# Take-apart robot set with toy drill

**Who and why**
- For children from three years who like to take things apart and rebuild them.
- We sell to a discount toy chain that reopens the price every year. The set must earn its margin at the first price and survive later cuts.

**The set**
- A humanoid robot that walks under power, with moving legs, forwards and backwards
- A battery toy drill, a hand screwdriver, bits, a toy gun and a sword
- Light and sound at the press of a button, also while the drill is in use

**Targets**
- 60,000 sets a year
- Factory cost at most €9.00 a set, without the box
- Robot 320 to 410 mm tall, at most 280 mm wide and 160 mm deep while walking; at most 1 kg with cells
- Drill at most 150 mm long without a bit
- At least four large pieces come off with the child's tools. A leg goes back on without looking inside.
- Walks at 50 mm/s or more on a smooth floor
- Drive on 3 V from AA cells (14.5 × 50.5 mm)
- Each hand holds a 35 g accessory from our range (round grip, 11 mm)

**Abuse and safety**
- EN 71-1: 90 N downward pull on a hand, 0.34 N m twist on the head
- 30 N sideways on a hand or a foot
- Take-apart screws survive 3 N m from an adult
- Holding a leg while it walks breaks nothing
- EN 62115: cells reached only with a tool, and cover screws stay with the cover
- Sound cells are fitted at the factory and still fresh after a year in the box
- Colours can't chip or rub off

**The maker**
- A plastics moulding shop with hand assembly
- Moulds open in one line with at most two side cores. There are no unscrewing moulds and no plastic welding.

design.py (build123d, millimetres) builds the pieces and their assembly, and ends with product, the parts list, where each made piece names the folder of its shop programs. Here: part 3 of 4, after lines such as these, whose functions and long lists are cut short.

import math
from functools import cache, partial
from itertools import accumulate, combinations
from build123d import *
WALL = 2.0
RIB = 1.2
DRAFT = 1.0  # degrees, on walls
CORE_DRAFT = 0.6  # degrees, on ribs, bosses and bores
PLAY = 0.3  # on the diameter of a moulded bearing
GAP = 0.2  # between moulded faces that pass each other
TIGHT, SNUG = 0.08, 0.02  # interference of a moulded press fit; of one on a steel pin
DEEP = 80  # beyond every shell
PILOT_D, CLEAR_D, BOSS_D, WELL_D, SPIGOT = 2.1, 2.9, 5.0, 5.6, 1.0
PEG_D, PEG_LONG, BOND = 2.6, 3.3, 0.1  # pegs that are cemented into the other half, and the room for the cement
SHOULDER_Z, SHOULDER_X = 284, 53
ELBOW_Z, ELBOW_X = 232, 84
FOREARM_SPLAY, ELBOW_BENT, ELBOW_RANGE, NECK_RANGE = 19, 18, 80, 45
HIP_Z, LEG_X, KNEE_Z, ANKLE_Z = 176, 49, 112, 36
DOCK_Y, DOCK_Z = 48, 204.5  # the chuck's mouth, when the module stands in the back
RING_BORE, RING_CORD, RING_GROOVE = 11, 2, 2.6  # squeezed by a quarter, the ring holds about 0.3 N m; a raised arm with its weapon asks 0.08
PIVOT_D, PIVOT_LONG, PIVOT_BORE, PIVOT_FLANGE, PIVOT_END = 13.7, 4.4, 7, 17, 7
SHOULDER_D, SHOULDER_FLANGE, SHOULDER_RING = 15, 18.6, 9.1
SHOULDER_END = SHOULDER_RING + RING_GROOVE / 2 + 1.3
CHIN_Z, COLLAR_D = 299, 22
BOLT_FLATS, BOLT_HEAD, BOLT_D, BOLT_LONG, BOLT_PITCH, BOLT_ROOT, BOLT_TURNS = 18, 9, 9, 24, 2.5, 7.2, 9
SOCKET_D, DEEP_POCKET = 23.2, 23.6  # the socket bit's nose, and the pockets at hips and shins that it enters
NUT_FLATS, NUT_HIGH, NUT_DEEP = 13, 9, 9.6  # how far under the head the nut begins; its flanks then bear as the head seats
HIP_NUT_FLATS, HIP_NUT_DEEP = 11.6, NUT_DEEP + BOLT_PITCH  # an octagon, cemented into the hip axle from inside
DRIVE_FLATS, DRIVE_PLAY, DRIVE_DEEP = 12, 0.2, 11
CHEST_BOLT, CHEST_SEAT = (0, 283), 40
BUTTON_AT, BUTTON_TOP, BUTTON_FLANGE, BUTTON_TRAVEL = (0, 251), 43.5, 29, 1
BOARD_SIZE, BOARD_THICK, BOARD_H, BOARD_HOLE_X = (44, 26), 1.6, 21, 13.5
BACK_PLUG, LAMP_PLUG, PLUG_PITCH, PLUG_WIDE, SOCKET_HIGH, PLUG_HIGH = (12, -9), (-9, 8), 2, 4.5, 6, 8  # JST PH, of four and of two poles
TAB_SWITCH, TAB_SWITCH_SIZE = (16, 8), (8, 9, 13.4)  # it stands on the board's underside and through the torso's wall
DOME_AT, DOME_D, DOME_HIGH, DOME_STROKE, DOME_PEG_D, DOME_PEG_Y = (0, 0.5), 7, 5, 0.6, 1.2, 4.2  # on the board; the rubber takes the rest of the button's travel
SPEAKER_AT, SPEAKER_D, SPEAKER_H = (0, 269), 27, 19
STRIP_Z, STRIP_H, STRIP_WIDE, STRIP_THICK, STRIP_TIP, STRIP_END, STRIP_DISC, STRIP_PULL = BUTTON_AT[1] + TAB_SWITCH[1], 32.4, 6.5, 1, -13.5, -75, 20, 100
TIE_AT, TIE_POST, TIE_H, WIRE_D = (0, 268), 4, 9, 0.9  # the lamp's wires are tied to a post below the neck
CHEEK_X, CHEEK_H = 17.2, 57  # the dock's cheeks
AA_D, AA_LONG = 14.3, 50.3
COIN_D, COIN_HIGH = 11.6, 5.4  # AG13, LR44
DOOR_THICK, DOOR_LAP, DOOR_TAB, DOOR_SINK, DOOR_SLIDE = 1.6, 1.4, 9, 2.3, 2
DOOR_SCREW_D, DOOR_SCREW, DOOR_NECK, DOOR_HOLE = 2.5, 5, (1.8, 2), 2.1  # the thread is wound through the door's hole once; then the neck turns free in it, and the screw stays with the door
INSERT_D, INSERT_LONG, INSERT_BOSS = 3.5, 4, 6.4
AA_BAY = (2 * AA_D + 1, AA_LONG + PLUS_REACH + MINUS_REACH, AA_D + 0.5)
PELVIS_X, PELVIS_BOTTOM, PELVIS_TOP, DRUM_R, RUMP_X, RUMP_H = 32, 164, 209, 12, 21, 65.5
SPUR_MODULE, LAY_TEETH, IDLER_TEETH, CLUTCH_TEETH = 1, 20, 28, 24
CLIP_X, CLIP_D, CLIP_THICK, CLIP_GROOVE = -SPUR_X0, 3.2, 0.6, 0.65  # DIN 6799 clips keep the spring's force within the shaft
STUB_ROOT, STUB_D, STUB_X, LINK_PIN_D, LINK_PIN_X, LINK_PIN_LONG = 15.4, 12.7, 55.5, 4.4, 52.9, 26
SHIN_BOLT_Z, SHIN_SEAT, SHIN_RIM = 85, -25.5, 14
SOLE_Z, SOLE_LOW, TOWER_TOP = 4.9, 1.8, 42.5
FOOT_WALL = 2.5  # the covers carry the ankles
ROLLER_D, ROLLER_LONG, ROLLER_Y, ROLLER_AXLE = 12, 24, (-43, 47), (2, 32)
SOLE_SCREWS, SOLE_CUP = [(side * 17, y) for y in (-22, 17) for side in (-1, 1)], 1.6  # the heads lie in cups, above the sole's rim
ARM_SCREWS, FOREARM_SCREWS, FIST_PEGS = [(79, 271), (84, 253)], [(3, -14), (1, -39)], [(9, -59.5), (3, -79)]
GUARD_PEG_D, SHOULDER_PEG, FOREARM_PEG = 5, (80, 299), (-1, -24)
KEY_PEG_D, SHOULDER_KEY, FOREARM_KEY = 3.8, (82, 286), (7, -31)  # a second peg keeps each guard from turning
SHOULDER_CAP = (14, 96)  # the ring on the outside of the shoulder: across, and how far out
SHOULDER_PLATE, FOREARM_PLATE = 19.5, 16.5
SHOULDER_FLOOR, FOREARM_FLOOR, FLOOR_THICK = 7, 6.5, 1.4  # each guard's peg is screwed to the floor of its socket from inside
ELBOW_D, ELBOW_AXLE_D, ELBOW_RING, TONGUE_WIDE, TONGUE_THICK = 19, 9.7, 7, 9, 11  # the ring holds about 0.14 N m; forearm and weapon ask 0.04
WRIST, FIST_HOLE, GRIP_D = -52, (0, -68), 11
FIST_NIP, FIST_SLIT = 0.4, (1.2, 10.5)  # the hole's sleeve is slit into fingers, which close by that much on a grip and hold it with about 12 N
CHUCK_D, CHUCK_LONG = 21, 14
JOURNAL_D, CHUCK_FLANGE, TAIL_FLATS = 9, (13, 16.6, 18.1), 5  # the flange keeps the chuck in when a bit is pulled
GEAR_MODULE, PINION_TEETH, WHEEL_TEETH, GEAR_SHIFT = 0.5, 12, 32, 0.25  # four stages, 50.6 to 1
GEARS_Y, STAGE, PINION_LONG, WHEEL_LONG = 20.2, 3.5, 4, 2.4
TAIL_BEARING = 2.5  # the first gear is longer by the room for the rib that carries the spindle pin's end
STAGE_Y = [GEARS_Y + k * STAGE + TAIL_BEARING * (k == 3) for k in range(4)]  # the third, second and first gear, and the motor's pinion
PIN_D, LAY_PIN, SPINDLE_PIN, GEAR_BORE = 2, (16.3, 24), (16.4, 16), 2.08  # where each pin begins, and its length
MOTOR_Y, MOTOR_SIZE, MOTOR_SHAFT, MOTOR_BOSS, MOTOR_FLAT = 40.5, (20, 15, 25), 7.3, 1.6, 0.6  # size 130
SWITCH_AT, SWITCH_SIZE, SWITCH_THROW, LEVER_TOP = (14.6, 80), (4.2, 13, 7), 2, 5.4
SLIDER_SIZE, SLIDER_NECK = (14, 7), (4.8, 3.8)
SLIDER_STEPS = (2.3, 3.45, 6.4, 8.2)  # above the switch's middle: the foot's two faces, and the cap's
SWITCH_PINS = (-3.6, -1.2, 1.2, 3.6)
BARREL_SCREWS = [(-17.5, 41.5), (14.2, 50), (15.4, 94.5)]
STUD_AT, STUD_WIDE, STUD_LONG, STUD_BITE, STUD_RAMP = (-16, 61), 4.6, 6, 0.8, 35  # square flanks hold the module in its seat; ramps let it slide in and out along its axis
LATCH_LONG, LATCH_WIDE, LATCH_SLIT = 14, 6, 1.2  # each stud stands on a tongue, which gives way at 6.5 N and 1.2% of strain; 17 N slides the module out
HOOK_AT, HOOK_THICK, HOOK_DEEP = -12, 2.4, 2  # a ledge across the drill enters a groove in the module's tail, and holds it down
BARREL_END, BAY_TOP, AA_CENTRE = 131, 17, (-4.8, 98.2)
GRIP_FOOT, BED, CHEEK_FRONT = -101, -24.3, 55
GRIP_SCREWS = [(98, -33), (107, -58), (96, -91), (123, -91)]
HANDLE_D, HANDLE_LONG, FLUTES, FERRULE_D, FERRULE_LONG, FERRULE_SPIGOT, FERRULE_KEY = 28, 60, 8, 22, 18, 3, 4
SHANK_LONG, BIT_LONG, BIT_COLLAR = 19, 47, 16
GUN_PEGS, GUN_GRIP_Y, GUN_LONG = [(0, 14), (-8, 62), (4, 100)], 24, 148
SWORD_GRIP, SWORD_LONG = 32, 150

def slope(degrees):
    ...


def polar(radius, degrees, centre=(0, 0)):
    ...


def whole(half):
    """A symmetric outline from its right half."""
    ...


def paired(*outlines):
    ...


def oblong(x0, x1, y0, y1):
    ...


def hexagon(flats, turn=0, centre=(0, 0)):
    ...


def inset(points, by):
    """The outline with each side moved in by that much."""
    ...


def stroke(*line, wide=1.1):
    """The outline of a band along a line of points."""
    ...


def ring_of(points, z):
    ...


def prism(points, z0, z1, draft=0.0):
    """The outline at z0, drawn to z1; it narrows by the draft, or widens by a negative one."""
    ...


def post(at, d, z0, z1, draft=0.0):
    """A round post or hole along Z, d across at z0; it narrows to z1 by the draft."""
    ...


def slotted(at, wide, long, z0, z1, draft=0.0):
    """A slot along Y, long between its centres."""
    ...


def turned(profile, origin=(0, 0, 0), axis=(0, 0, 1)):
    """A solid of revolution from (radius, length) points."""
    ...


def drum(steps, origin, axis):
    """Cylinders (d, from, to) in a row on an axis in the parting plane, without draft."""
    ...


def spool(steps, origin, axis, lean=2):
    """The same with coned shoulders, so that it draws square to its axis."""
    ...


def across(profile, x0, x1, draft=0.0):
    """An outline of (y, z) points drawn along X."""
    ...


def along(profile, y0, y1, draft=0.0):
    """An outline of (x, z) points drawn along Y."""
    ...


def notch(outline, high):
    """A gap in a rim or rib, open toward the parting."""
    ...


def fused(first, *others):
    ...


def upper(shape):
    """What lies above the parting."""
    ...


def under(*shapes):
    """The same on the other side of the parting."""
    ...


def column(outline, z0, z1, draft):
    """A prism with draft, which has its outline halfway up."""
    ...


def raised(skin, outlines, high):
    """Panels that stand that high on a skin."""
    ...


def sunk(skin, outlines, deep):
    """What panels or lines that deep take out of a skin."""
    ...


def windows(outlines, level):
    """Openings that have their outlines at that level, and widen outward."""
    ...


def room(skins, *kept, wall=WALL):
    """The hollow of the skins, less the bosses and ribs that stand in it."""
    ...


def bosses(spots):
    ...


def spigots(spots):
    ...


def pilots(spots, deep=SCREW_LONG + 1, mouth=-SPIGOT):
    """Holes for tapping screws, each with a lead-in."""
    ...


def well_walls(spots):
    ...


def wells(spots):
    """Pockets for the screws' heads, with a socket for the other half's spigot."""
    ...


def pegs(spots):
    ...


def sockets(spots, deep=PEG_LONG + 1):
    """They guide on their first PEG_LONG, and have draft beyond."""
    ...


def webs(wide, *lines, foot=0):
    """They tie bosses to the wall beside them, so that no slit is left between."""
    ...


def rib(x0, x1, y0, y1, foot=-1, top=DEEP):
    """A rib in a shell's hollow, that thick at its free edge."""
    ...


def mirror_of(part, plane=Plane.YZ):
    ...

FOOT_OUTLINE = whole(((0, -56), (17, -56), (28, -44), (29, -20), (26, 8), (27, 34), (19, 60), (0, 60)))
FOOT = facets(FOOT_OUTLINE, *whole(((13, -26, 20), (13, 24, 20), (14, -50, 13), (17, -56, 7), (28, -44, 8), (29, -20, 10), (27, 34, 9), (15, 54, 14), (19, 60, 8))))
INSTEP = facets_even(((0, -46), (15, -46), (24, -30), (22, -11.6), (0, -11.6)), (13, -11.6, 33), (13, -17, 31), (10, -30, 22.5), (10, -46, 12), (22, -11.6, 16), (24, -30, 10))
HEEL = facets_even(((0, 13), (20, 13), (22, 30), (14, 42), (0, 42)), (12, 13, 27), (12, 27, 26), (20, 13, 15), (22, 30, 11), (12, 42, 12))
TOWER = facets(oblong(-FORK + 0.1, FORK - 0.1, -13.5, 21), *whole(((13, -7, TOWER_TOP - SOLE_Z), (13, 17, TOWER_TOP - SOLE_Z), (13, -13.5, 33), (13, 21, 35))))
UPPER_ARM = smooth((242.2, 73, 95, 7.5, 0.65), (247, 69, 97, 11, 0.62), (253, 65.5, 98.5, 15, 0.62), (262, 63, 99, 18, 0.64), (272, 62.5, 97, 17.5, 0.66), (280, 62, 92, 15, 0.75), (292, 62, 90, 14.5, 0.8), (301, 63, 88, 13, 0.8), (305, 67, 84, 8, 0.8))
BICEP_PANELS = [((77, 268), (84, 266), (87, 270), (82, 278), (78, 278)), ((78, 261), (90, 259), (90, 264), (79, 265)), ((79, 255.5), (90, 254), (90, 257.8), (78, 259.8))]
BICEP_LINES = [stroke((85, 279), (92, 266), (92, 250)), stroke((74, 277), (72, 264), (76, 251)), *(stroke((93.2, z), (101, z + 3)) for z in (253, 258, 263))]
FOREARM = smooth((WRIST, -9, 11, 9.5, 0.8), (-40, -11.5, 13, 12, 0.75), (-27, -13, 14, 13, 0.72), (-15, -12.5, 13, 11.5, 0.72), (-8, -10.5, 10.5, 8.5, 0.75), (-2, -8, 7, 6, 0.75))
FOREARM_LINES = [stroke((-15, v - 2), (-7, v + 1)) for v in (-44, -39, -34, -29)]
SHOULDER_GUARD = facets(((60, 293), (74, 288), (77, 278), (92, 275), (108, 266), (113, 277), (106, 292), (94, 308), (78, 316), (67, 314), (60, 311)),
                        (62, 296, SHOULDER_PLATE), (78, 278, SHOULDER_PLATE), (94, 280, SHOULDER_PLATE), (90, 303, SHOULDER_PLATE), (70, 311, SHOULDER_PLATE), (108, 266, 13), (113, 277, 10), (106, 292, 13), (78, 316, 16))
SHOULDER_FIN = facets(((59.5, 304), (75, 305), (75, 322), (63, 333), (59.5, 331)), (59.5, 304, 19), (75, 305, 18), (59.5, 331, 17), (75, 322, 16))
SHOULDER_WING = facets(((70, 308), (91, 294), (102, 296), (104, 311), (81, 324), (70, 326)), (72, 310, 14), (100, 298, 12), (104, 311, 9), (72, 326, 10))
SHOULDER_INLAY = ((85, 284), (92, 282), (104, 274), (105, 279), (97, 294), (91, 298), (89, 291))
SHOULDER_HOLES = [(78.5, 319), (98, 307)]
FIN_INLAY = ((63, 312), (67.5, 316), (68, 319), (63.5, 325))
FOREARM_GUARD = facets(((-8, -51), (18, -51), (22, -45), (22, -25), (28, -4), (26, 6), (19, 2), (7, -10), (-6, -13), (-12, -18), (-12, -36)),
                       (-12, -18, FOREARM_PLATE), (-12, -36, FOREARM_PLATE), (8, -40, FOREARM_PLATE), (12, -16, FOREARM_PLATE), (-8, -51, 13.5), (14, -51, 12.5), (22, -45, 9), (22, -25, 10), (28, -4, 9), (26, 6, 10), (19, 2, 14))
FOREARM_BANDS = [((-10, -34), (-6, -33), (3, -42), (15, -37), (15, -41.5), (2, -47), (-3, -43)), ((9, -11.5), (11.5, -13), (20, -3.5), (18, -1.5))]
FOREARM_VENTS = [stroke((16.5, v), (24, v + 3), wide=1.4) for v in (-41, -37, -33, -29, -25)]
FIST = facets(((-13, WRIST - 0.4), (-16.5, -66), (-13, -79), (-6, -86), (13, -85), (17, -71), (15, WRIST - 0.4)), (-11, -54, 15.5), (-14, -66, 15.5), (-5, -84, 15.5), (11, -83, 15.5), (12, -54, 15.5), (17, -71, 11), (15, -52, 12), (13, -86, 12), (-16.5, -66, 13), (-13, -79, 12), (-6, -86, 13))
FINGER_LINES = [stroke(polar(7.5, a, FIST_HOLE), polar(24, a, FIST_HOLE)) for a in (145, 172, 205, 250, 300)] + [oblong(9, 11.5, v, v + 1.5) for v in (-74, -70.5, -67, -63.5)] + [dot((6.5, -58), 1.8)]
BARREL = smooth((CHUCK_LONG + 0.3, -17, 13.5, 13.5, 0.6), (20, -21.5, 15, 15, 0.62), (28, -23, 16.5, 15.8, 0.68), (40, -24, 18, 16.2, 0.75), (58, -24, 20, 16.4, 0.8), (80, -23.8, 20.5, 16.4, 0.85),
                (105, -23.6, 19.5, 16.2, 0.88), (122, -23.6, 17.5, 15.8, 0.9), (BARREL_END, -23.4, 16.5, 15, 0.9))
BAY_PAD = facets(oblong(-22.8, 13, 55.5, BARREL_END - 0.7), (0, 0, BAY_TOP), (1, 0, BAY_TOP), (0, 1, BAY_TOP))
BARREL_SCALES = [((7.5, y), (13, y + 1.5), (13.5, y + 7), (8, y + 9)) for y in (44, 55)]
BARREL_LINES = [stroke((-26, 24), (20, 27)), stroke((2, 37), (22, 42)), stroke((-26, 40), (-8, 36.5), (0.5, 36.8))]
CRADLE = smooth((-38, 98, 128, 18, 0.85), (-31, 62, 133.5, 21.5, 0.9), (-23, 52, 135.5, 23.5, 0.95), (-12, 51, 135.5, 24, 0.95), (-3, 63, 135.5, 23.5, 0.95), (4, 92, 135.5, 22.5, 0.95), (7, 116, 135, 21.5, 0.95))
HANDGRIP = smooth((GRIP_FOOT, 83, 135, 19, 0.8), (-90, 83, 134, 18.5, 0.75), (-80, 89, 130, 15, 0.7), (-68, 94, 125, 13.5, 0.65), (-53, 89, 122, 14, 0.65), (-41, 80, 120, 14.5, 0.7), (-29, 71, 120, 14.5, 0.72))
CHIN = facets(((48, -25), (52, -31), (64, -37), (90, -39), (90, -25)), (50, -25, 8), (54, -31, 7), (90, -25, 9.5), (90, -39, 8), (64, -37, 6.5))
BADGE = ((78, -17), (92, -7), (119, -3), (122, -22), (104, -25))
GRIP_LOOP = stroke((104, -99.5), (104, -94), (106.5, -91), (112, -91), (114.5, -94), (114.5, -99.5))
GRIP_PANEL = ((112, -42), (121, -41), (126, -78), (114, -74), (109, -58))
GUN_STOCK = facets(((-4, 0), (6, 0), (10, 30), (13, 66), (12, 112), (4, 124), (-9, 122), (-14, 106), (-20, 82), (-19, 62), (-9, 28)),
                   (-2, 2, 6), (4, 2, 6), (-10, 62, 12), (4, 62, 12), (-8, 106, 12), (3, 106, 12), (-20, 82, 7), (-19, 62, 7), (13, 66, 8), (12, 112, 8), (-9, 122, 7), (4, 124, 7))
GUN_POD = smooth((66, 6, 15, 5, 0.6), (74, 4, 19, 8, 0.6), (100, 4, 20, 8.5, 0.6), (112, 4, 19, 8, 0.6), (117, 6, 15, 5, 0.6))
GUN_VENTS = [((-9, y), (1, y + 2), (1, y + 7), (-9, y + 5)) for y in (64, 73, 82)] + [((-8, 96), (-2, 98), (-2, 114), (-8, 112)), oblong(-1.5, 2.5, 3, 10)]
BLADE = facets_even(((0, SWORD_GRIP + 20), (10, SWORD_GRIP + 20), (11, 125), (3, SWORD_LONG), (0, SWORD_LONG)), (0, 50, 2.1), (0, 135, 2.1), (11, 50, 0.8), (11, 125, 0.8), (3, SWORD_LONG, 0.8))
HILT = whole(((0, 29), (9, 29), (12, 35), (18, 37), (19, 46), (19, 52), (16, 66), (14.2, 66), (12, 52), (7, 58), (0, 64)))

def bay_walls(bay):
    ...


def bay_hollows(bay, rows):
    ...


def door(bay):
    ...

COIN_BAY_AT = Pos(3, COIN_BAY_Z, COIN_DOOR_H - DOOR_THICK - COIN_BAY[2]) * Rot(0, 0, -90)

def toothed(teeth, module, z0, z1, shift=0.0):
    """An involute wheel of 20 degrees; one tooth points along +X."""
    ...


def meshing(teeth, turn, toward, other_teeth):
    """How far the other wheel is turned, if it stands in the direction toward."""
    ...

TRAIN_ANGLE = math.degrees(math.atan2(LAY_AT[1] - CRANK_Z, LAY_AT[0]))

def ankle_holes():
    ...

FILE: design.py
def make_foot_cover():
    skins, axle_z = [FOOT, INSTEP, HEEL, TOWER], ROLLER_D / 2 - SOLE_Z
    bearings = [rib(x, x + 1.6, y - 5, y + 5) for y in ROLLER_Y for x in (ROLLER_LONG / 2 + 0.4, -ROLLER_LONG / 2 - 2)]
    end = ROLLER_AXLE[1] / 2 + GAP
    axle_stops = [rib(x, x + RIB, y - 2.5, y + 2.5) for y in ROLLER_Y for x in (end + 0.1, -end - 0.1 - RIB)]
    with BuildPart() as foot:
        add([skin() for skin in skins])
        add(sunk(INSTEP, [whole(((0, -40), (5, -40), (8, -28), (8, -19), (0, -19)))], 0.6) + sunk(FOOT, [oblong(x - 0.5, x + 0.5, -54, -47.5) for x in (-7, 7)], 0.5), mode=Mode.SUBTRACT)
        add(room(skins, *(post(at, BOSS_D, SOLE_CUP, DEEP, -CORE_DRAFT) for at in SOLE_SCREWS), *bearings, *axle_stops, wall=FOOT_WALL), mode=Mode.SUBTRACT)
        add([*pilots(SOLE_SCREWS, 8, SOLE_CUP), prism(oblong(-4, 4, -6, 18), 30, DEEP), *ankle_holes()], mode=Mode.SUBTRACT)
        add([fused(drum([(2.2, -end, end)], (0, y, axle_z), (1, 0, 0)), prism(oblong(-end, end, y - 1.1, y + 1.1), -1, axle_z)) for y in ROLLER_Y], mode=Mode.SUBTRACT)
    return foot.part


def make_sole():
    with BuildPart() as sole:
        add([prism(FOOT_OUTLINE, 0, SOLE_LOW - SOLE_Z, 2), prism(inset(FOOT_OUTLINE, FOOT_WALL + GAP), 0, 1.2)])
        add([prism(inset(FOOT_OUTLINE, WALL), -WALL, -5), prism(inset(FOOT_OUTLINE, FOOT_WALL + GAP + RIB), 0, 2)], mode=Mode.SUBTRACT)
        holes = [oblong(-5, 5, -10.5, 10.5), *(oblong(-ROLLER_LONG / 2 - 0.4, ROLLER_LONG / 2 + 0.4, y - 6.6, y + 6.6) for y in ROLLER_Y)]
        add([post(at, WELL_D + 2 * RIB + 0.4, 0, SOLE_CUP, DRAFT) for at in SOLE_SCREWS])
        add([*windows(holes, 0), *(post(at, CLEAR_D, -3, 3) for at in SOLE_SCREWS), *(post(at, WELL_D, 0, -3, -DRAFT) for at in SOLE_SCREWS)], mode=Mode.SUBTRACT)
    return sole.part


def make_roller():
    r, half = ROLLER_D / 2, ROLLER_LONG / 2
    side = [((ROLLER_AXLE[0] + GAP) / 2, 2.5), (ROLLER_AXLE[0] / 2 + GAP, half), (2.3, half), (2.45, 1), (r - 1.65, 1), (r - 1.5, half), (r - 0.14, half)]
    with BuildPart() as roller:
        add(turned([*side, (r, 0), *((x, -z) for x, z in reversed(side))]))
    return roller.part


# ---------------------------------------------------------------- arms
def socket_wall(at, floor):
    return post(at, GUARD_PEG_D + 2.8, floor - FLOOR_THICK, DEEP, -DRAFT)


def guard_socket(at, floor):
    r = (GUARD_PEG_D + GAP) / 2
    return turned([(0, 1), (CLEAR_D / 2, 1), (CLEAR_D / 2, floor), (r, floor), (r + 20 * slope(DRAFT), floor + 20), (0, floor + 20)], (*at, 0))


def elbow_ring_x():
    return TONGUE_WIDE / 2 + 2.2


@cache
def upper_arm_shell():
    ring, half, (cap_d, cap_x) = elbow_ring_x(), TONGUE_WIDE / 2, SHOULDER_CAP
    axle = [(ELBOW_AXLE_D, -9, ring - RING_GROOVE / 2), (ELBOW_RING, ring - RING_GROOVE / 2, ring + RING_GROOVE / 2), (ELBOW_AXLE_D, ring + RING_GROOVE / 2, 9)]
    groove = (SHOULDER_RING - RING_GROOVE / 2, SHOULDER_RING + RING_GROOVE / 2)
    steps = [(COLLAR_D - 2, -12, -GAP), (SHOULDER_D, -GAP, PIVOT_LONG + GAP), (SHOULDER_FLANGE, PIVOT_LONG + GAP, PIVOT_END), (PIVOT_D, PIVOT_END, groove[0]), (RING_BORE, *groove), (PIVOT_D, groove[1], SHOULDER_END)]
    with BuildPart() as arm:
        add([UPPER_ARM(), upper(spool(steps, (SHOULDER_X, SHOULDER_Z, 0), (-1, 0, 0))), upper(spool(axle, (ELBOW_X, ELBOW_Z, 0), (1, 0, 0))), upper(spool([(cap_d, cap_x - 10, cap_x)], (0, SHOULDER_Z, 0), (1, 0, 0)))])
        add(spool([(cap_d - 3.2, cap_x - 3, cap_x + 1)], (0, SHOULDER_Z, 0), (1, 0, 0)), mode=Mode.SUBTRACT)
        add([prism(oblong(ELBOW_X - half, ELBOW_X + half, ELBOW_Z, 243.5), 0, TONGUE_THICK / 2, DRAFT), *raised(UPPER_ARM, BICEP_PANELS, 0.7)])
        add(sunk(UPPER_ARM, BICEP_LINES, 0.5), mode=Mode.SUBTRACT)
        add(spool([(COLLAR_D - 2 - 2 * WALL, -14, -3), (PIVOT_BORE, -3, SHOULDER_END + 1)], (SHOULDER_X, SHOULDER_Z, 0), (-1, 0, 0)), mode=Mode.SUBTRACT)
    return arm.part

def limb_half(shell, hollow, screws, socket, key, front):
    """The front has the bosses and the back the screws' pockets; each has a socket and a hole for a guard's pegs."""
    with BuildPart() as half:
        add(shell)
        add(hollow.cut(socket_wall(*socket), *(bosses if front else well_walls)(screws)), mode=Mode.SUBTRACT)
        if front:
            add(spigots(screws))
        add([guard_socket(*socket), post(key, KEY_PEG_D + 0.1, 5, DEEP, -CORE_DRAFT), *(pilots(screws, 9.5) if front else wells(screws))], mode=Mode.SUBTRACT)
    return half.part if front else mirror_of(half.part, Plane.XY)


def upper_arm_room():
    return room([UPPER_ARM], *webs(6.6, (SHOULDER_PEG, (SHOULDER_PEG[0], 310)), foot=5.8))


@cache
def make_left_arm_front():
    return limb_half(upper_arm_shell(), upper_arm_room(), ARM_SCREWS, (SHOULDER_PEG, SHOULDER_FLOOR), SHOULDER_KEY, True)


@cache
def make_left_arm_back():
    return limb_half(upper_arm_shell(), upper_arm_room(), ARM_SCREWS, (SHOULDER_PEG, SHOULDER_FLOOR), SHOULDER_KEY, False)


def make_right_arm_front():
    return mirror_of(make_left_arm_front())


def make_right_arm_back():
    return mirror_of(make_left_arm_back())


ELBOW_FRAME = Rot(0, 0, -FOREARM_SPLAY)  # its X is the elbow's axis


@cache
def forearm_shell():
    with BuildPart() as arm:
        add([FOREARM(), ELBOW_FRAME * upper(spool([(ELBOW_D, -12, 13)], (0, 0, 0), (1, 0, 0)))])
        add(sunk(FOREARM, FOREARM_LINES, 0.5), mode=Mode.SUBTRACT)
    return arm.part


def forearm_half(front):
    """The upper arm's tongue swings in the slot, whose ends are the elbow's stops."""
    half, thick = TONGUE_WIDE / 2 + GAP, TONGUE_THICK / 2 + 0.03
    barrel = ELBOW_FRAME * spool([(ELBOW_D - 2 * WALL, -12 + WALL, 13 - WALL)], (0, 0, 0), (1, 0, 0))
    bearings = [ELBOW_FRAME * rib(x0, x1, -7, 10) for x0, x1 in ((-half - 2.2, -half - 0.1), (half + 0.1, half + 4))]
    swing = ELBOW_RANGE if front else 0
    edge = [polar(math.hypot(r, thick), swing + math.degrees(math.atan2(thick, r))) for r in (0, 14)]
    slot = across((*edge, *([polar(15, 40)] if front else []), (14, -2), (edge[0][0], -2)), -2 * half, 2 * half) & column(oblong(-half, half, -20, 20), -3, 17, CORE_DRAFT)
    with BuildPart() as arm:
        add(limb_half(forearm_shell(), fused(FOREARM(WALL), barrel).cut(*bearings), FOREARM_SCREWS, (FOREARM_PEG, FOREARM_FLOOR), FOREARM_KEY, front))
        cuts = [ELBOW_FRAME * slot, ELBOW_FRAME * drum([(11, -14, -9.6), (ELBOW_AXLE_D + PLAY, -9.6, 9.6)], (0, 0, 0), (1, 0, 0)), notch(oblong(-4.1, 6.1, WRIST - 1, WRIST + 3), 3.6)]
        add(cuts if front else under(*cuts), mode=Mode.SUBTRACT)
    return arm.part


@cache
def make_left_forearm_front():
    return forearm_half(True)


@cache
def make_left_forearm_back():
    return forearm_half(False)


def make_right_forearm_front():
    return mirror_of(make_left_forearm_front())


def make_right_forearm_back():
    return mirror_of(make_left_forearm_back())


@cache
def fist_shell():
    inner, r = WRIST + WALL + 0.3, GRIP_D / 2
    tab = ((-4, WRIST - 1), (6, WRIST - 1), (6, inner), (8, inner), (8, inner + 2), (-6, inner + 2), (-6, inner), (-4, inner))
    with BuildPart() as fist:
        add([FIST(), prism(tab, 0, 3.5, CORE_DRAFT)])
        add(sunk(FIST, FINGER_LINES, 0.6), mode=Mode.SUBTRACT)
        add(room([FIST], post(FIST_HOLE, GRIP_D + 2.3, -1, DEEP, -DRAFT), *bosses(FIST_PEGS)), mode=Mode.SUBTRACT)
        add(turned([(0, -1), (r + 1, -1), (r - FIST_NIP / 2, 0.5), (r + 0.17, 15), (r + 1, 16), (0, 16)], (*FIST_HOLE, 0)), mode=Mode.SUBTRACT)
        add([prism(stroke(polar(r + 2, a, FIST_HOLE), polar(r + 2, a + 180, FIST_HOLE), wide=FIST_SLIT[0]), FIST_SLIT[1], -1, -DRAFT) for a in (45, 135)], mode=Mode.SUBTRACT)
    return fist.part


def make_fist_with_pegs():
    with BuildPart() as fist:
        add([fist_shell(), *pegs(FIST_PEGS)])
    return fist.part


def make_fist_with_sockets():
    with BuildPart() as fist:
        add(fist_shell())
        add(sockets(FIST_PEGS, deep=11), mode=Mode.SUBTRACT)
    return mirror_of(fist.part, Plane.XY)


def guard_disc(at, d, plate):
    return turned([(0, plate - 1), (d / 2, plate - 1), (d / 2 - 0.1, plate + 1), (d / 2 - 2, plate + 1.8), (4.6, plate + 1.8), (4.4, plate + 1.2), (3.8, plate + 1.2), (3.4, plate + 2.4), (0, plate + 2.4)], (*at, 0))


def guard_peg(at, tip, plate, d=GUARD_PEG_D):
    r = d / 2
    return turned([(0, tip), (r - 0.3, tip), (r, tip + 0.3), (r + (plate - tip) * slope(CORE_DRAFT), plate), (0, plate)], (*at, 0))


@cache
def make_shoulder_guard_a():
    skins = [SHOULDER_GUARD, SHOULDER_FIN, SHOULDER_WING]
    with BuildPart() as guard:
        add([skin() for skin in skins] + [guard_disc(SHOULDER_PEG, 17, SHOULDER_PLATE)])
        add(raised(SHOULDER_WING, [stroke((82, 319.5), (94, 312.5), (101, 310.5), wide=2)], 0.8))
        add(sunk(SHOULDER_GUARD, [SHOULDER_INLAY], 0.6) + sunk(SHOULDER_FIN, [FIN_INLAY], 0.6), mode=Mode.SUBTRACT)
        add(room(skins), mode=Mode.SUBTRACT)
        add(SHOULDER_GUARD(WALL, 5) & notch(((55, 260), (101, 260), (100, 279), (93, 290), (88, 307.5), (55, 307.5)), 30), mode=Mode.SUBTRACT)
        add([guard_peg(SHOULDER_PEG, SHOULDER_FLOOR, SHOULDER_PLATE), guard_peg(SHOULDER_KEY, SHOULDER_FLOOR + 2, SHOULDER_PLATE - 1, KEY_PEG_D)])
        add([post(SHOULDER_PEG, 2.2, SHOULDER_PLATE + 3, SHOULDER_PLATE - 2, CORE_DRAFT), *pilots([SHOULDER_PEG], 8, SHOULDER_FLOOR), *(post(at, 3.4, 0, DEEP) for at in SHOULDER_HOLES)], mode=Mode.SUBTRACT)
    return guard.part


def make_shoulder_guard_b():
    return mirror_of(make_shoulder_guard_a(), Plane.XY)


@cache
def make_left_forearm_guard_front():
    with BuildPart() as guard:
        add([FOREARM_GUARD(), guard_disc(FOREARM_PEG, 18, FOREARM_PLATE), *raised(FOREARM_GUARD, FOREARM_BANDS, 0.8)])
        add(sunk(FOREARM_GUARD, FOREARM_VENTS, 0.6), mode=Mode.SUBTRACT)
        add(room([FOREARM_GUARD]), mode=Mode.SUBTRACT)
        add(FOREARM_GUARD(WALL, 4) & prism(((-20, -60), (13, -60), (15, -20), (18, -6.5), (6, 6), (-20, 6)), -1, 30, DRAFT), mode=Mode.SUBTRACT)
        add([guard_peg(FOREARM_PEG, FOREARM_FLOOR, FOREARM_PLATE), guard_peg(FOREARM_KEY, FOREARM_FLOOR + 1, FOREARM_PLATE - 1, KEY_PEG_D)])
        add(pilots([FOREARM_PEG], 10, FOREARM_FLOOR), mode=Mode.SUBTRACT)
    return guard.part


@cache
def make_left_forearm_guard_back():  # with ways to the forearm's screws
    (x, y), lower = FOREARM_SCREWS
    with BuildPart() as guard:
        add(make_left_forearm_guard_front())
        add([slotted((x, y + 3), WELL_D, 6, 10, 25, -DRAFT), post(lower, WELL_D, 10, 25, -DRAFT)], mode=Mode.SUBTRACT)
    return mirror_of(guard.part, Plane.XY)


def make_right_forearm_guard_front():
    return mirror_of(make_left_forearm_guard_front())


def make_right_forearm_guard_back():
    return mirror_of(make_left_forearm_guard_back())


# ---------------------------------------------------------------- drive module
LAY_X = -GEAR_MODULE * (PINION_TEETH + WHEEL_TEETH) / 2
AA_BAY_AT = Pos(*AA_CENTRE, BAY_TOP - DOOR_THICK - AA_BAY[2])
AA_ROWS = [-AA_D / 2 - 0.2, AA_D / 2 + 0.2]


@cache
def barrel_shell():
    """With a flat track for the slider."""
    (x, y), track = SWITCH_AT, SLIDER_SIZE[0] / 2 + SWITCH_THROW
    with BuildPart() as barrel:
        add([BARREL(), prism(oblong(x + 4.5, x + SLIDER_STEPS[2] - GAP, y - track, y + track), 0, SLIDER_SIZE[1] / 2 + 0.5, CORE_DRAFT), *raised(BARREL, BARREL_SCALES, 0.8)])
        add(sunk(BARREL, BARREL_LINES, 0.45), mode=Mode.SUBTRACT)
    return barrel.part


def latch_outline(way, more, at_root=0.0):
    """The tongue, whose root lies that way along the barrel from its stud."""
    (x, y), half = STUD_AT, LATCH_WIDE / 2 + more
    return oblong(x - half, x + half, *sorted((y - way * (STUD_LONG / 2 + 0.3 + more), y + way * (LATCH_LONG + at_root))))


def latch_land(way):
    """The flat land that the tongue is cut from, and its stud."""
    (x, y), top, half = STUD_AT, CHEEK_X + STUD_BITE, STUD_LONG / 2
    run = (top - BAY_TOP) / slope(STUD_RAMP)
    stud = across(((y - half, BAY_TOP), (y + half, BAY_TOP), (y + half - run, top), (y - half + run, top)), x - STUD_WIDE / 2, x + STUD_WIDE / 2)
    return [prism(latch_outline(way, LATCH_SLIT + 1.6, WALL), 0, BAY_TOP, CORE_DRAFT) - BARREL(0.5), stud]


def latch_cuts(way):
    """The hollow behind the tongue, and the slit round it."""
    behind = prism(inset(latch_outline(way, LATCH_SLIT), -0.05), BAY_TOP - WALL, -1, -CORE_DRAFT)
    return [behind, prism(latch_outline(way, LATCH_SLIT), BAY_TOP - WALL - 0.5, BAY_TOP + 2) - prism(latch_outline(way, 0, 1), 0, DEEP)]


def stud_window():
    """What a cheek leaves open round a stud."""
    (x, y), half = STUD_AT, STUD_LONG / 2 - (CHEEK_X - BAY_TOP) / slope(STUD_RAMP) + GAP
    return oblong(x - (STUD_WIDE + PLAY) / 2, x + (STUD_WIDE + PLAY) / 2, y - half, y + half)


def barrel_ribs():
    """They carry the spindle at both ends, the lay pin, the motor and the switch; one stops the lay pin's end beside the motor."""
    tail, motor_end, switch_y = STAGE_Y[1] + PINION_LONG + WHEEL_LONG + 0.3, MOTOR_Y + MOTOR_SIZE[2], SWITCH_AT[1]
    return [rib(-30, 30, GEARS_Y - 1.8, GEARS_Y - 0.3), rib(-6.6, 30, tail, tail + TAIL_BEARING - 0.5), rib(-30, 12, MOTOR_Y - 1.7, MOTOR_Y - 0.2), rib(-30, -MOTOR_SIZE[0] / 2 - 0.4, MOTOR_Y - 1, MOTOR_Y + 1.2), rib(-12, 12, MOTOR_Y + 15, MOTOR_Y + 16.3),
            rib(-8, 8, motor_end + 0.2, motor_end + 1.7), rib(11, 25, switch_y - 8, switch_y - 5), rib(11, 25, switch_y + 5, switch_y + 8),
            rib(HOOK_AT - HOOK_THICK / 2 - 1.7, HOOK_AT + HOOK_THICK / 2 + 1.7, BARREL_END - HOOK_DEEP - 1.8, BARREL_END), *webs(3.8, *(((x, y), (2 * x, y)) for x, y in BARREL_SCREWS))]


def barrel_seats():
    (x, y), (high, long, wide), motor_end = SWITCH_AT, SWITCH_SIZE, MOTOR_Y + MOTOR_SIZE[2]
    slot = SLIDER_NECK[0] / 2 + SWITCH_THROW + 0.4
    on_axis = [(JOURNAL_D + GAP, 10, GEARS_Y), (PIN_D + 0.1, STAGE_Y[2], STAGE_Y[3]), (6.1, MOTOR_Y - 3, MOTOR_Y), (10.1, motor_end, motor_end + 2.5)]
    return [drum([seat], (0, 0, 0), (0, 1, 0)) for seat in on_axis] + [
        drum([(PIN_D + 0.05, LAY_PIN[0], sum(LAY_PIN) + 0.1)], (LAY_X, 0, 0), (0, 1, 0)),
        along(motor_section(0.1), MOTOR_Y + 12, MOTOR_Y + 19), notch(inset(oblong(x - high / 2, x + high / 2, y - long / 2, y + long / 2), -0.18), wide / 2 + 0.1),
        notch(oblong(x, 25, y - slot, y + slot), SLIDER_NECK[1] / 2 + GAP),
        prism(oblong(HOOK_AT - HOOK_THICK / 2 - GAP, HOOK_AT + HOOK_THICK / 2 + GAP, BARREL_END - HOOK_DEEP - GAP, BARREL_END + 2), -2, DEEP, -CORE_DRAFT)]


def motor_section(more=0.0):
    r, flat = MOTOR_SIZE[0] / 2 + more, MOTOR_SIZE[1] / 2 + more
    corner = math.degrees(math.asin(flat / r))
    return [polar(r / math.cos(math.radians(corner / 4)), turn + corner * k / 2) for turn in (0, 180) for k in range(-2, 3)]


def make_barrel_left():
    with BuildPart() as barrel:
        add([barrel_shell(), *latch_land(1)])
        add(room([BARREL], *barrel_ribs(), *bosses(BARREL_SCREWS)), mode=Mode.SUBTRACT)
        add(spigots(BARREL_SCREWS))
        add(latch_cuts(1), mode=Mode.SUBTRACT)
        add([*barrel_seats(), *pilots(BARREL_SCREWS), notch(oblong(AA_CENTRE[0] - 16.6, AA_CENTRE[0] + 16.6, 68.4, 128), 1)], mode=Mode.SUBTRACT)
    return mirror_of(barrel.part, Plane.XY)


def make_barrel_right():  # with the bay for the cells
    walls = [AA_BAY_AT * s for s in bay_walls(AA_BAY)]
    with BuildPart() as barrel:
        add([barrel_shell(), BAY_PAD(), *latch_land(-1)])
        add(room([BARREL], *barrel_ribs(), *well_walls(BARREL_SCREWS), *walls, rib(-30, -20.5, 68.9, 127.5), *webs(6.6, (BARREL_SCREWS[2], (11, BARREL_SCREWS[2][1])))), mode=Mode.SUBTRACT)
        add(walls[0] & prism(oblong(-30, 30, 60, 140), -5, 0.2))
        add(latch_cuts(-1), mode=Mode.SUBTRACT)
        add([*barrel_seats(), *wells(BARREL_SCREWS)], mode=Mode.SUBTRACT)
        add([AA_BAY_AT * s for s in bay_hollows(AA_BAY, AA_ROWS)], mode=Mode.SUBTRACT)
    return barrel.part


def make_barrel_door():
    return door(AA_BAY)


def slider_core():
    """The pocket for the switch's lever."""
    return along(inset(oblong(-1, 1, -1, 1), SNUG), LEVER_TOP + GAP, -DEEP)


def make_slider():
    """Y is up. The barrel's wall runs between its foot and its cap."""
    (long, wide), (neck, neck_wide), (foot, under_wall, over_wall, top) = SLIDER_SIZE, SLIDER_NECK, SLIDER_STEPS
    ribs = [(x + dx, top + up) for x in (3.5, 0, -3.5) for dx, up in ((0.9, 0), (0.5, 0.7), (-0.5, 0.7), (-0.9, 0))]
    cap = ((-long / 2, over_wall), (long / 2, over_wall), (long / 2, top - 0.4), (long / 2 - 1, top), *ribs, (1 - long / 2, top), (-long / 2, top - 0.4))
    with BuildPart() as slider:
        add([prism(cap, 0, wide / 2, CORE_DRAFT), prism(oblong(-neck / 2, neck / 2, foot, under_wall), 0, wide / 2, CORE_DRAFT), prism(oblong(-neck / 2, neck / 2, foot, top - 1), 0, neck_wide / 2, CORE_DRAFT)])
        mirror(about=Plane.XY)
        add(slider_core(), mode=Mode.SUBTRACT)
    return slider.part


def drive_socket(mouth, way):
    """The hexagon that takes a bit or the robot's input, with a lead-in."""
    flats = DRIVE_FLATS + DRIVE_PLAY
    return [prism(hexagon(flats + 0.2), mouth, mouth + way * DRIVE_DEEP, 0.55), prism(hexagon(flats + 1.4), mouth, mouth + way * 0.7, 40)]


def chuck_cores():
    """They form the mouth with its socket, and the square tail with the hole for the pin."""
    shoulder = GEARS_Y + 0.3
    tail = post((0, 0), JOURNAL_D, shoulder, DEEP) - prism(oblong(-TAIL_FLATS / 2, TAIL_FLATS / 2, -TAIL_FLATS / 2, TAIL_FLATS / 2), shoulder, shoulder + 3)
    return [fused(post((0, 0), CHUCK_D, 0, -DEEP), *drive_socket(0, 1)), tail + post((0, 0), PIN_D - SNUG, SPINDLE_PIN[0], DEEP)]


def make_chuck():
    r, (flange, front, back) = CHUCK_D / 2, CHUCK_FLANGE
    with BuildPart() as chuck:
        add(turned([(0, 0), (r - 1.2, 0), (r - 0.3, 0.8), (r, CHUCK_LONG - 3), (r, CHUCK_LONG - 0.2), (JOURNAL_D / 2, CHUCK_LONG), (0, CHUCK_LONG)]))
        add(spool([(JOURNAL_D, CHUCK_LONG - 1, front), (flange, front, back), (JOURNAL_D, back, GEARS_Y + 4)], (0, 0, 0), (0, 0, 1)))
        add(chuck_cores(), mode=Mode.SUBTRACT)
    return chuck.part


def make_spindle_gear():
    half = TAIL_FLATS / 2 - TIGHT / 2
    with BuildPart() as gear:
        add(toothed(WHEEL_TEETH, GEAR_MODULE, 0, 3, -GEAR_SHIFT))
        add(prism(oblong(-half, half, -half, half), 0, 3), mode=Mode.SUBTRACT)
    return gear.part


def make_compound_gear():
    with BuildPart() as gear:
        add([toothed(PINION_TEETH, GEAR_MODULE, 0, PINION_LONG, GEAR_SHIFT), toothed(WHEEL_TEETH, GEAR_MODULE, PINION_LONG, PINION_LONG + WHEEL_LONG, -GEAR_SHIFT)])
        Hole(GEAR_BORE / 2)
    return gear.part


def make_first_gear():  # its hub runs up to the motor's rib
    wheel = PINION_LONG + TAIL_BEARING
    with BuildPart() as gear:
        add([toothed(PINION_TEETH, GEAR_MODULE, 0, wheel, GEAR_SHIFT), toothed(WHEEL_TEETH, GEAR_MODULE, wheel, wheel + WHEEL_LONG, -GEAR_SHIFT)])
        add(post((0, 0), 4, wheel + WHEEL_LONG, MOTOR_Y - 2 - STAGE_Y[2], CORE_DRAFT))
        Hole(GEAR_BORE / 2)
    return gear.part


def make_motor_pinion():  # it is driven by the shaft's flat, and its hub runs up to the motor
    end = MOTOR_Y - MOTOR_BOSS - GAP - STAGE_Y[3]
    with BuildPart() as gear:
        add([toothed(PINION_TEETH, GEAR_MODULE, 0, PINION_LONG, GEAR_SHIFT), post((0, 0), 4.4, PINION_LONG, end, CORE_DRAFT)])
        add(post((0, 0), PIN_D - SNUG, 0, end) - prism(oblong(MOTOR_FLAT, 2, -2, 2), 0, PINION_LONG), mode=Mode.SUBTRACT)
    return gear.part


# ---------------------------------------------------------------- drill grip
@cache
def grip_shell():
    with BuildPart() as grip:
        add([CRADLE(), HANDGRIP(), CHIN()])
        add(raised(HANDGRIP, [GRIP_PANEL], 0.7) + raised(CRADLE, [BADGE], 0.7))
        add(sunk(HANDGRIP, [stroke((80, -84), (105, -83), (138, -84)), *(stroke((120, y), (130, y - 1), wide=1.6) for y in (-48, -55, -62, -69)), GRIP_LOOP], 0.5), mode=Mode.SUBTRACT)
    return grip.part


def grip_half(screwed):
    """The barrel slides in from the front, on the bed between the cheeks, until its tail is on the hook and its studs are in the cheeks' pockets."""
    pocket, half, tip, back = [p[::-1] for p in stud_window()], HOOK_THICK / 2, BARREL_END - HOOK_DEEP, BARREL_END + 0.3
    block = oblong(50, pocket[2][0] + 1.8, pocket[0][1] - 1.8, pocket[2][1] + 1.8)
    lead_in = along(((CHEEK_FRONT - 1, CHEEK_X - 1), (CHEEK_FRONT - 1, CHEEK_X + 1.7), (CHEEK_FRONT + 1.4, CHEEK_X), (CHEEK_FRONT + 1.4, CHEEK_X - 1)), pocket[0][1], pocket[2][1])
    hook = prism([(x, HOOK_AT + y) for x, y in ((back + 1, -half), (back + 1, half), (tip + 0.5, half), (tip, half - 0.5), (tip, 0.5 - half), (tip + 0.5, -half))], -3, DEEP, -CORE_DRAFT)
    mouth = ((30, BED - 0.4), (CHEEK_FRONT + 3, BED - 0.4), (CHEEK_FRONT + 3, BED + 1.5), (CHEEK_FRONT, BED + 4.5), (CHEEK_FRONT, 30), (30, 30))
    inside = [*(well_walls if screwed else bosses)(GRIP_SCREWS), prism(block, 0, DEEP, -CORE_DRAFT), hook, rib(40, 140, BED - 1.5, BED), rib(BARREL_END, 140, BED - 1, 10), rib(40, 64, BED - 6, BED)]
    with BuildPart() as grip:
        add(grip_shell())
        add(room([CRADLE, HANDGRIP, CHIN], *inside), mode=Mode.SUBTRACT)
        add([prism(oblong(30, back + 0.2, BED - 0.2, 30), -2, CHEEK_X, CORE_DRAFT) - hook, prism(pocket, 0, CHEEK_X + STUD_BITE + 0.3), *windows([mouth], CHEEK_X), lead_in], mode=Mode.SUBTRACT)
        if not screwed:
            add(spigots(GRIP_SCREWS))
        add(wells(GRIP_SCREWS) if screwed else pilots(GRIP_SCREWS, 12), mode=Mode.SUBTRACT)
    return grip.part


def make_grip_left():
    return grip_half(False)


def make_grip_right():
    return mirror_of(grip_half(True), Plane.XY)


# ---------------------------------------------------------------- screwdriver and bits
def ferrule_keys(more=0.0):
    return paired(inset(oblong(FERRULE_D / 2 - 1.5, FERRULE_D / 2 + 1.3, -FERRULE_KEY / 2, FERRULE_KEY / 2), -more))


def make_handle():
    r, bore = HANDLE_D / 2, (FERRULE_D + BOND) / 2
    outside = [(0, HANDLE_LONG), (r - 4, HANDLE_LONG), (r - 1.7, HANDLE_LONG - 1.2), (r - 0.8, HANDLE_LONG - 4), (r, 0), (bore, 0)]
    with BuildPart() as handle:
        add(turned([*outside, (bore, FERRULE_SPIGOT), (bore - 0.5, FERRULE_SPIGOT), (bore - 1.1, HANDLE_LONG - 4), (bore - 2.5, HANDLE_LONG - 2.2), (0, HANDLE_LONG - 2.2)]))
        add([Rot(0, 0, 360 * k / FLUTES) * Solid.make_cone(3, 3.8, HANDLE_LONG, Plane((r + 1.9, 0, 5))) for k in range(FLUTES)], mode=Mode.SUBTRACT)
        add([prism(key, 0, FERRULE_SPIGOT) for key in ferrule_keys(BOND / 2)], mode=Mode.SUBTRACT)
    return handle.part


def make_ferrule():
    r, end = FERRULE_D / 2, FERRULE_LONG + FERRULE_SPIGOT
    with BuildPart() as ferrule:
        add(turned([(0, 0), (r - 1.6, 0), (r - 0.5, 1), (r - 0.2, FERRULE_LONG - 3), (r + 1.8, FERRULE_LONG - 2), (r + 1.8, FERRULE_LONG), (r, FERRULE_LONG), (r, end - 0.5), (r - 0.5, end), (r - 2, end), (r - 2.2, DRIVE_DEEP + 2), (0, DRIVE_DEEP + 2)]))
        add([prism(key, FERRULE_LONG, end - 0.5) for key in ferrule_keys()])
        add(drive_socket(0, 1), mode=Mode.SUBTRACT)
    return ferrule.part


def bit_shank():
    """A hollow hexagon under a collar; its taper wedges in the socket."""
    with BuildPart() as shank:
        add([prism(hexagon(DRIVE_FLATS + 0.6), SHANK_LONG, 0.7, 0.55), prism(hexagon(DRIVE_FLATS + 0.2), 0.7, 0, 35), post((0, 0), BIT_COLLAR, SHANK_LONG, SHANK_LONG + 2.5)])
        add(post((0, 0), 8.4, 0, SHANK_LONG, DRAFT), mode=Mode.SUBTRACT)
    return shank.part


def blade_of_bit(tip_wide):
    top = SHANK_LONG + 2.5
    return Solid.make_loft([ring_of(oblong(-w / 2, w / 2, -t / 2, t / 2), z) for w, t, z in ((13, 3.4, top), (12.4, 3, BIT_LONG - 11), (tip_wide, 2.4, BIT_LONG))], ruled=True)


def make_cross_bit():
    with BuildPart() as bit:
        add([bit_shank(), blade_of_bit(4), Rot(0, 0, 90) * blade_of_bit(4)])
    return bit.part


def make_flat_bit():
    with BuildPart() as bit:
        add([bit_shank(), blade_of_bit(11.5), Solid.make_cone(5.6, 3.6, 12, Plane((0, 0, SHANK_LONG + 2.5)))])
        add(Solid.make_cone(3.85, 1.9, 12, Plane((0, 0, SHANK_LONG))), mode=Mode.SUBTRACT)
    return bit.part


def make_socket_bit():
    top, r, floor = SHANK_LONG + 2.5, SOCKET_D / 2 + 0.15, BIT_LONG - BOLT_HEAD - 3
    with BuildPart() as bit:
        add([bit_shank(), turned([(0, top), (BIT_COLLAR / 2, top), (BIT_COLLAR / 2 + 0.3, floor - 5), (r, floor - 2), (SOCKET_D / 2, BIT_LONG), (0, BIT_LONG)])])
        add([prism(hexagon(BOLT_FLATS + 0.4), BIT_LONG, floor, CORE_DRAFT), post((0, 0), BIT_COLLAR - 4, floor, top + 0.5, DRAFT)], mode=Mode.SUBTRACT)
    return bit.part


# ---------------------------------------------------------------- weapons: their grips fit the fists
@cache
def gun_shell():
    with BuildPart() as gun:
        add([GUN_STOCK(), GUN_POD(), upper(spool([(15, 110, GUN_LONG - 8), (17, GUN_LONG - 8, GUN_LONG)], (3, 0, 0), (0, 1, 0))), upper(turned([(0, 3), (GRIP_D / 2, 3), (GRIP_D / 2, 29.2), (GRIP_D / 2 - 0.7, 29.9), (1, 30), (0, 30)], (0, GUN_GRIP_Y, 0), (1, 0, 0)))])
        add(sunk(GUN_STOCK, GUN_VENTS, 0.7), mode=Mode.SUBTRACT)
        add(room([GUN_STOCK, GUN_POD], *bosses(GUN_PEGS)), mode=Mode.SUBTRACT)
        add([spool([(11.6, 104, GUN_LONG + 1)], (3, 0, 0), (0, 1, 0)), spool([(GRIP_D - 2 * WALL, 1, 30 - WALL)], (0, GUN_GRIP_Y, 0), (1, 0, 0))], mode=Mode.SUBTRACT)
    return gun.part


def make_gun_with_pegs():
    with BuildPart() as gun:
        add([gun_shell(), *pegs(GUN_PEGS)])
    return gun.part


def make_gun_with_sockets():
    with BuildPart() as gun:
        add(gun_shell())
        add(sockets(GUN_PEGS), mode=Mode.SUBTRACT)
    return mirror_of(gun.part, Plane.XY)


def sword_core():
    return turned([(0, -30), (4.8, -30), (4.8, 0), (3.9, 0), (3.4, SWORD_GRIP), (0.7, SWORD_GRIP + 6), (0, SWORD_GRIP + 6)], axis=(0, 1, 0))


def make_sword():
    with BuildPart() as sword:
        add([BLADE(), prism(HILT, 0, 2.2, 8)])
        mirror(about=Plane.XY)
        add(turned([(0, 0), (GRIP_D / 2 - 0.7, 0), (GRIP_D / 2, 0.7), (GRIP_D / 2, SWORD_GRIP + 1), (1.5, SWORD_GRIP + 8), (0, SWORD_GRIP + 8)], axis=(0, 1, 0)))
        add([sword_core(), *(prism(outline, -5, 5) for outline in paired(((5, 42), (10, 39), (9, 49), (5, 52))))], mode=Mode.SUBTRACT)
    return sword.part


# ---------------------------------------------------------------- the board, and what is bought
def make_board():
    with BuildPart() as board:
        with BuildSketch():
            Rectangle(*BOARD_SIZE)
            with GridLocations(2 * BOARD_HOLE_X, 1, 2, 1):
                Circle(CLEAR_D / 2, mode=Mode.SUBTRACT)
            with Locations(DOME_AT), GridLocations(1, 2 * DOME_PEG_Y, 1, 2):
                Circle(DOME_PEG_D / 2, mode=Mode.SUBTRACT)
        extrude(amount=BOARD_THICK)
    return board.part


def revolved(*profile):
    with BuildPart() as part:
        add(turned(profile))
    return part.part


def make_screw(d, long):
    r, head = d / 2, 0.95 * d
    with BuildPart() as screw:
        add(turned([(0, -long), (0.1 * d, -long), (r, 0.8 * d - long), (r, 0), (head, 0), (head, 0.48 * d), (0.635 * d, 0.83 * d), (0, 0.83 * d)]))
        add([prism(oblong(-a, a, -b, b), 0.385 * d, 3) for a, b in ((r, 0.3), (0.3, r))], mode=Mode.SUBTRACT)
    return screw.part


def make_captive_screw():
    neck_d, neck_long = DOOR_NECK
    with BuildPart() as screw:
        add([make_screw(DOOR_SCREW_D, DOOR_SCREW), post((0, 0), DOOR_SCREW_D, -DOOR_SCREW + 0.3, -neck_long)])
        add(post((0, 0), 2 * DOOR_SCREW_D, -neck_long, 0) - post((0, 0), neck_d, -neck_long, 0), mode=Mode.SUBTRACT)
    return screw.part


def make_insert():
    return revolved((DOOR_SCREW_D / 2, 0), (INSERT_D / 2, 0), (INSERT_D / 2, -INSERT_LONG), (DOOR_SCREW_D / 2, -INSERT_LONG))

def make_e_clip():
    with BuildPart() as clip:
        with BuildSketch():
            Circle(3.5)
            Circle(CLIP_D / 2, mode=Mode.SUBTRACT)
            Rectangle(4, 2.8, align=(Align.MIN, Align.CENTER), mode=Mode.SUBTRACT)
        extrude(amount=CLIP_THICK)
    return clip.part


def make_washer():
    return revolved((2.65, 0), (5, 0), (5, 1), (2.65, 1))


def make_fuse():
    """Its leads are bent out to the tags at the ends of both rows."""
    with BuildPart() as fuse:
        add([post((0, -7), 7.4, -2.5, 0.5), *(prism(lead, -0.25, 0.25) for lead in paired(stroke((2.5, -6), (2.5, -0.25), (AA_ROWS[1] + 1, -0.25), wide=0.5)))])
    return fuse.part


def make_cable_tie():
    across_post, across_wires = TIE_POST / 2 + 0.04, TIE_POST / 2 + WIRE_D + 0.1
    with BuildPart() as tie:
        with BuildSketch():
            Ellipse(across_wires + 0.8, across_post + 0.8)
            with Locations((0, across_post + 1.6)):
                Rectangle(3.4, 2.6)
            Ellipse(across_wires, across_post, mode=Mode.SUBTRACT)
        extrude(amount=1, both=True)
    return tie.part


def make_pin(d, long):
    return revolved((0, 0), (0.4 * d, 0), (d / 2, 0.1 * d), (d / 2, long - 0.1 * d), (0.4 * d, long), (0, long))


def make_o_ring(bore):
    with BuildPart() as ring:
        Torus((bore + RING_CORD) / 2, RING_CORD / 2)
    return ring.part


def make_aa_cell():
    r = AA_D / 2
    return revolved((0, 0), (r - 0.4, 0), (r, 0.5), (r, 48.6), (r - 0.4, 49.1), (2.55, 49.1), (2.55, AA_LONG), (0, AA_LONG))


def make_coin_cell():
    return revolved((0, 0), (4.5, 0), (4.5, 0.5), (COIN_D / 2, 0.9), (COIN_D / 2, COIN_HIGH), (0, COIN_HIGH))


def make_speaker():
    return revolved((0, -0.8), (11, -0.8), (12, 0), (SPEAKER_D / 2, 0), (SPEAKER_D / 2, -2.4), (8, -3.2), (8, -5.5), (0, -5.5))


def make_key_dome():
    r = DOME_D / 2
    with BuildPart() as dome:
        add(turned([(0, DOME_STROKE), (1.4, DOME_STROKE), (1.4, 3), (r - 1, 0), (r, 0), (r, 0.8), (r - 0.8, 0.8), (1.8, 3.4), (1.8, DOME_HIGH), (0, DOME_HIGH)]))
        for side in (-1, 1):
            add([prism(oblong(-1, 1, side * (r - 0.5), side * (DOME_PEG_Y + 0.8)), 0, 0.8), post((0, side * DOME_PEG_Y), DOME_PEG_D + TIGHT, 0, -BOARD_THICK)])
    return dome.part


def plug_outline(poles):
    """With the key, which lets it in one way round."""
    long, wide = (poles + 1) * PLUG_PITCH / 2 - 0.55, PLUG_WIDE / 2 - 0.5
    return whole(((0, -wide), (long, -wide), (long, wide), (0.8, wide), (0.8, PLUG_WIDE / 2), (0, PLUG_WIDE / 2)))


def make_socket(poles):
    with BuildPart() as socket:
        Box((poles + 1) * PLUG_PITCH - 0.1, PLUG_WIDE, SOCKET_HIGH, align=(Align.CENTER, Align.CENTER, Align.MIN))
        add(prism(plug_outline(poles), 1.2, SOCKET_HIGH), mode=Mode.SUBTRACT)
    return socket.part


def make_plug(poles):
    long = (poles + 1) * PLUG_PITCH / 2 - 0.1
    with BuildPart() as plug:
        add([prism(inset(plug_outline(poles), -SNUG / 2), 1.2, SOCKET_HIGH + 1), prism(oblong(-long, long, -PLUG_WIDE / 2, PLUG_WIDE / 2), SOCKET_HIGH + 1, PLUG_HIGH)])
    return plug.part


def make_tab_switch():
    """Its leaves lie at both sides of the slit, and close when the strip is drawn out."""
    long, wide, high = TAB_SWITCH_SIZE
    slit = STRIP_H - BOARD_H
    with BuildPart() as switch:
        Box(long, wide, high, align=(Align.CENTER, Align.CENTER, Align.MIN))
        add(prism(oblong(-long, STRIP_TIP + TAB_SWITCH[0], -STRIP_WIDE / 2 - 0.1, STRIP_WIDE / 2 + 0.1), slit, slit + STRIP_THICK), mode=Mode.SUBTRACT)
    return switch.part


def make_lamp():
    with BuildPart() as lamp:
        add([turned([(0, 0), (1.9, 0), (1.9, 1), (1.5, 1), (1.5, 3.66), (1.1, 4.7), (0.15, 5.16), (0, 5.16)]), prism(oblong(-1.5, 1.5, -0.25, 0.25), -4, 0)])
    return lamp.part


def make_motor():
    wide, flat, long = MOTOR_SIZE
    with BuildPart() as motor:
        with BuildSketch():
            Circle(wide / 2)
            Rectangle(wide, flat, mode=Mode.INTERSECT)
        extrude(amount=-long)
        add([post((0, 0), 6, 0, MOTOR_BOSS), post((0, 0), 10, -long, -long - 2), *(prism(oblong(x - 0.75, x + 0.75, -flat / 2 - 2, 0), -long + 1.5, -long + 1.8) for x in (-4, 4))])
        add(post((0, 0), PIN_D + 0.05, -long + 3, 2), mode=Mode.SUBTRACT)
    return motor.part


def make_motor_shaft():
    with BuildPart() as shaft:
        add(post((0, 0), PIN_D, 3.1 - MOTOR_SIZE[2], MOTOR_SHAFT))
        add(prism(oblong(MOTOR_FLAT, 2, -2, 2), MOTOR_SHAFT - PINION_LONG, MOTOR_SHAFT), mode=Mode.SUBTRACT)
    return shaft.part


def make_capacitor():
    with BuildPart() as capacitor:
        add([post((0, -1), 4.5, -1, 1), prism(oblong(-4, 4, -0.25, 0.25), 0.5, 1)])
    return capacitor.part


def make_switch():
    high, long, wide = SWITCH_SIZE
    with BuildPart() as switch:
        Box(high, long, wide)
        add([prism(oblong(-high / 2 - 1.2, 0, y - 0.4, y + 0.4), -3, -2.6) for y in SWITCH_PINS])
        add(prism(oblong(-1, high, -SWITCH_THROW - 1, SWITCH_THROW + 1), -1.05, 1.05), mode=Mode.SUBTRACT)
    return switch.part


def make_switch_lever():
    with BuildPart() as lever:
        add(prism(oblong(-0.95, LEVER_TOP, -1, 1), -1, 1))
    return lever.part


# ---------------------------------------------------------------- places
FRONT = Plane.XZ.location  # shells that part across the robot; their Z points forward
SIDE = Plane.YZ.location  # shells that part along it; their Z points to its left
TURN_OVER = Rot(180, 0, 0)
SIDES = (1, -1)  # its left, its right
LEGS = [Pos(side * LEG_X, 0, 0) * SIDE for side in SIDES]
FEET = [Pos(side * LEG_X, 0, SOLE_Z) for side in SIDES]
FOREARMS = [Pos(side * ELBOW_X, 0, ELBOW_Z) * Rot(-ELBOW_BENT, 0, 0) * FRONT * Rot(0, 0, side * FOREARM_SPLAY) for side in SIDES]
HIPS = [Pos(side * PELVIS_X, 0, HIP_Z) * SIDE * Rot(90 - 90 * side, 0, 0) for side in SIDES]
BOLTS = {
    "chest": FRONT * Pos(*CHEST_BOLT, CHEST_SEAT),
    **{f"{name} shin": Pos(side * LEG_X, SHIN_SEAT, SHIN_BOLT_Z) * FRONT * Rot(0, 0, 90) for name, side in zip(("left", "right"), SIDES)},
    **{f"{name} hip": hip * Pos(0, 0, STUB_X - PELVIS_X) for name, hip in zip(("left", "right"), HIPS)},
}
NUTS = {where: seat * Pos(0, 0, -(HIP_NUT_DEEP if "hip" in where else NUT_DEEP) - NUT_HIGH / 2) for where, seat in BOLTS.items()}
OTHER_HAND = Rot(0, 180, 0)  # a left front half is a right back half
BOARD = FRONT * Pos(*BUTTON_AT, BOARD_H) * Rot(0, 180, 0)
COIN_BAY_PLACE = FRONT * Pos(0, 0, -2 * COIN_BAY_AT.position.Z) * COIN_BAY_AT * Rot(0, 180, 0)
DRILL = Pos(108, 25, -GRIP_FOOT) * FRONT
# The set has one module, which the child moves between the robot's dock and the drill; it is drawn in both places
MODULES = [Pos(0, DOCK_Y, DOCK_Z) * SIDE, DRILL * Plane((0, 0, 0), x_dir=(0, 1, 0), z_dir=(0, 0, -1)).location]
BACKWARD = Rot(-90, 0, 0)  # turns a gear's Z along the barrel

CLUTCH_TURN = 0
IDLER_TURN = meshing(CLUTCH_TEETH, CLUTCH_TURN, TRAIN_ANGLE, IDLER_TEETH)
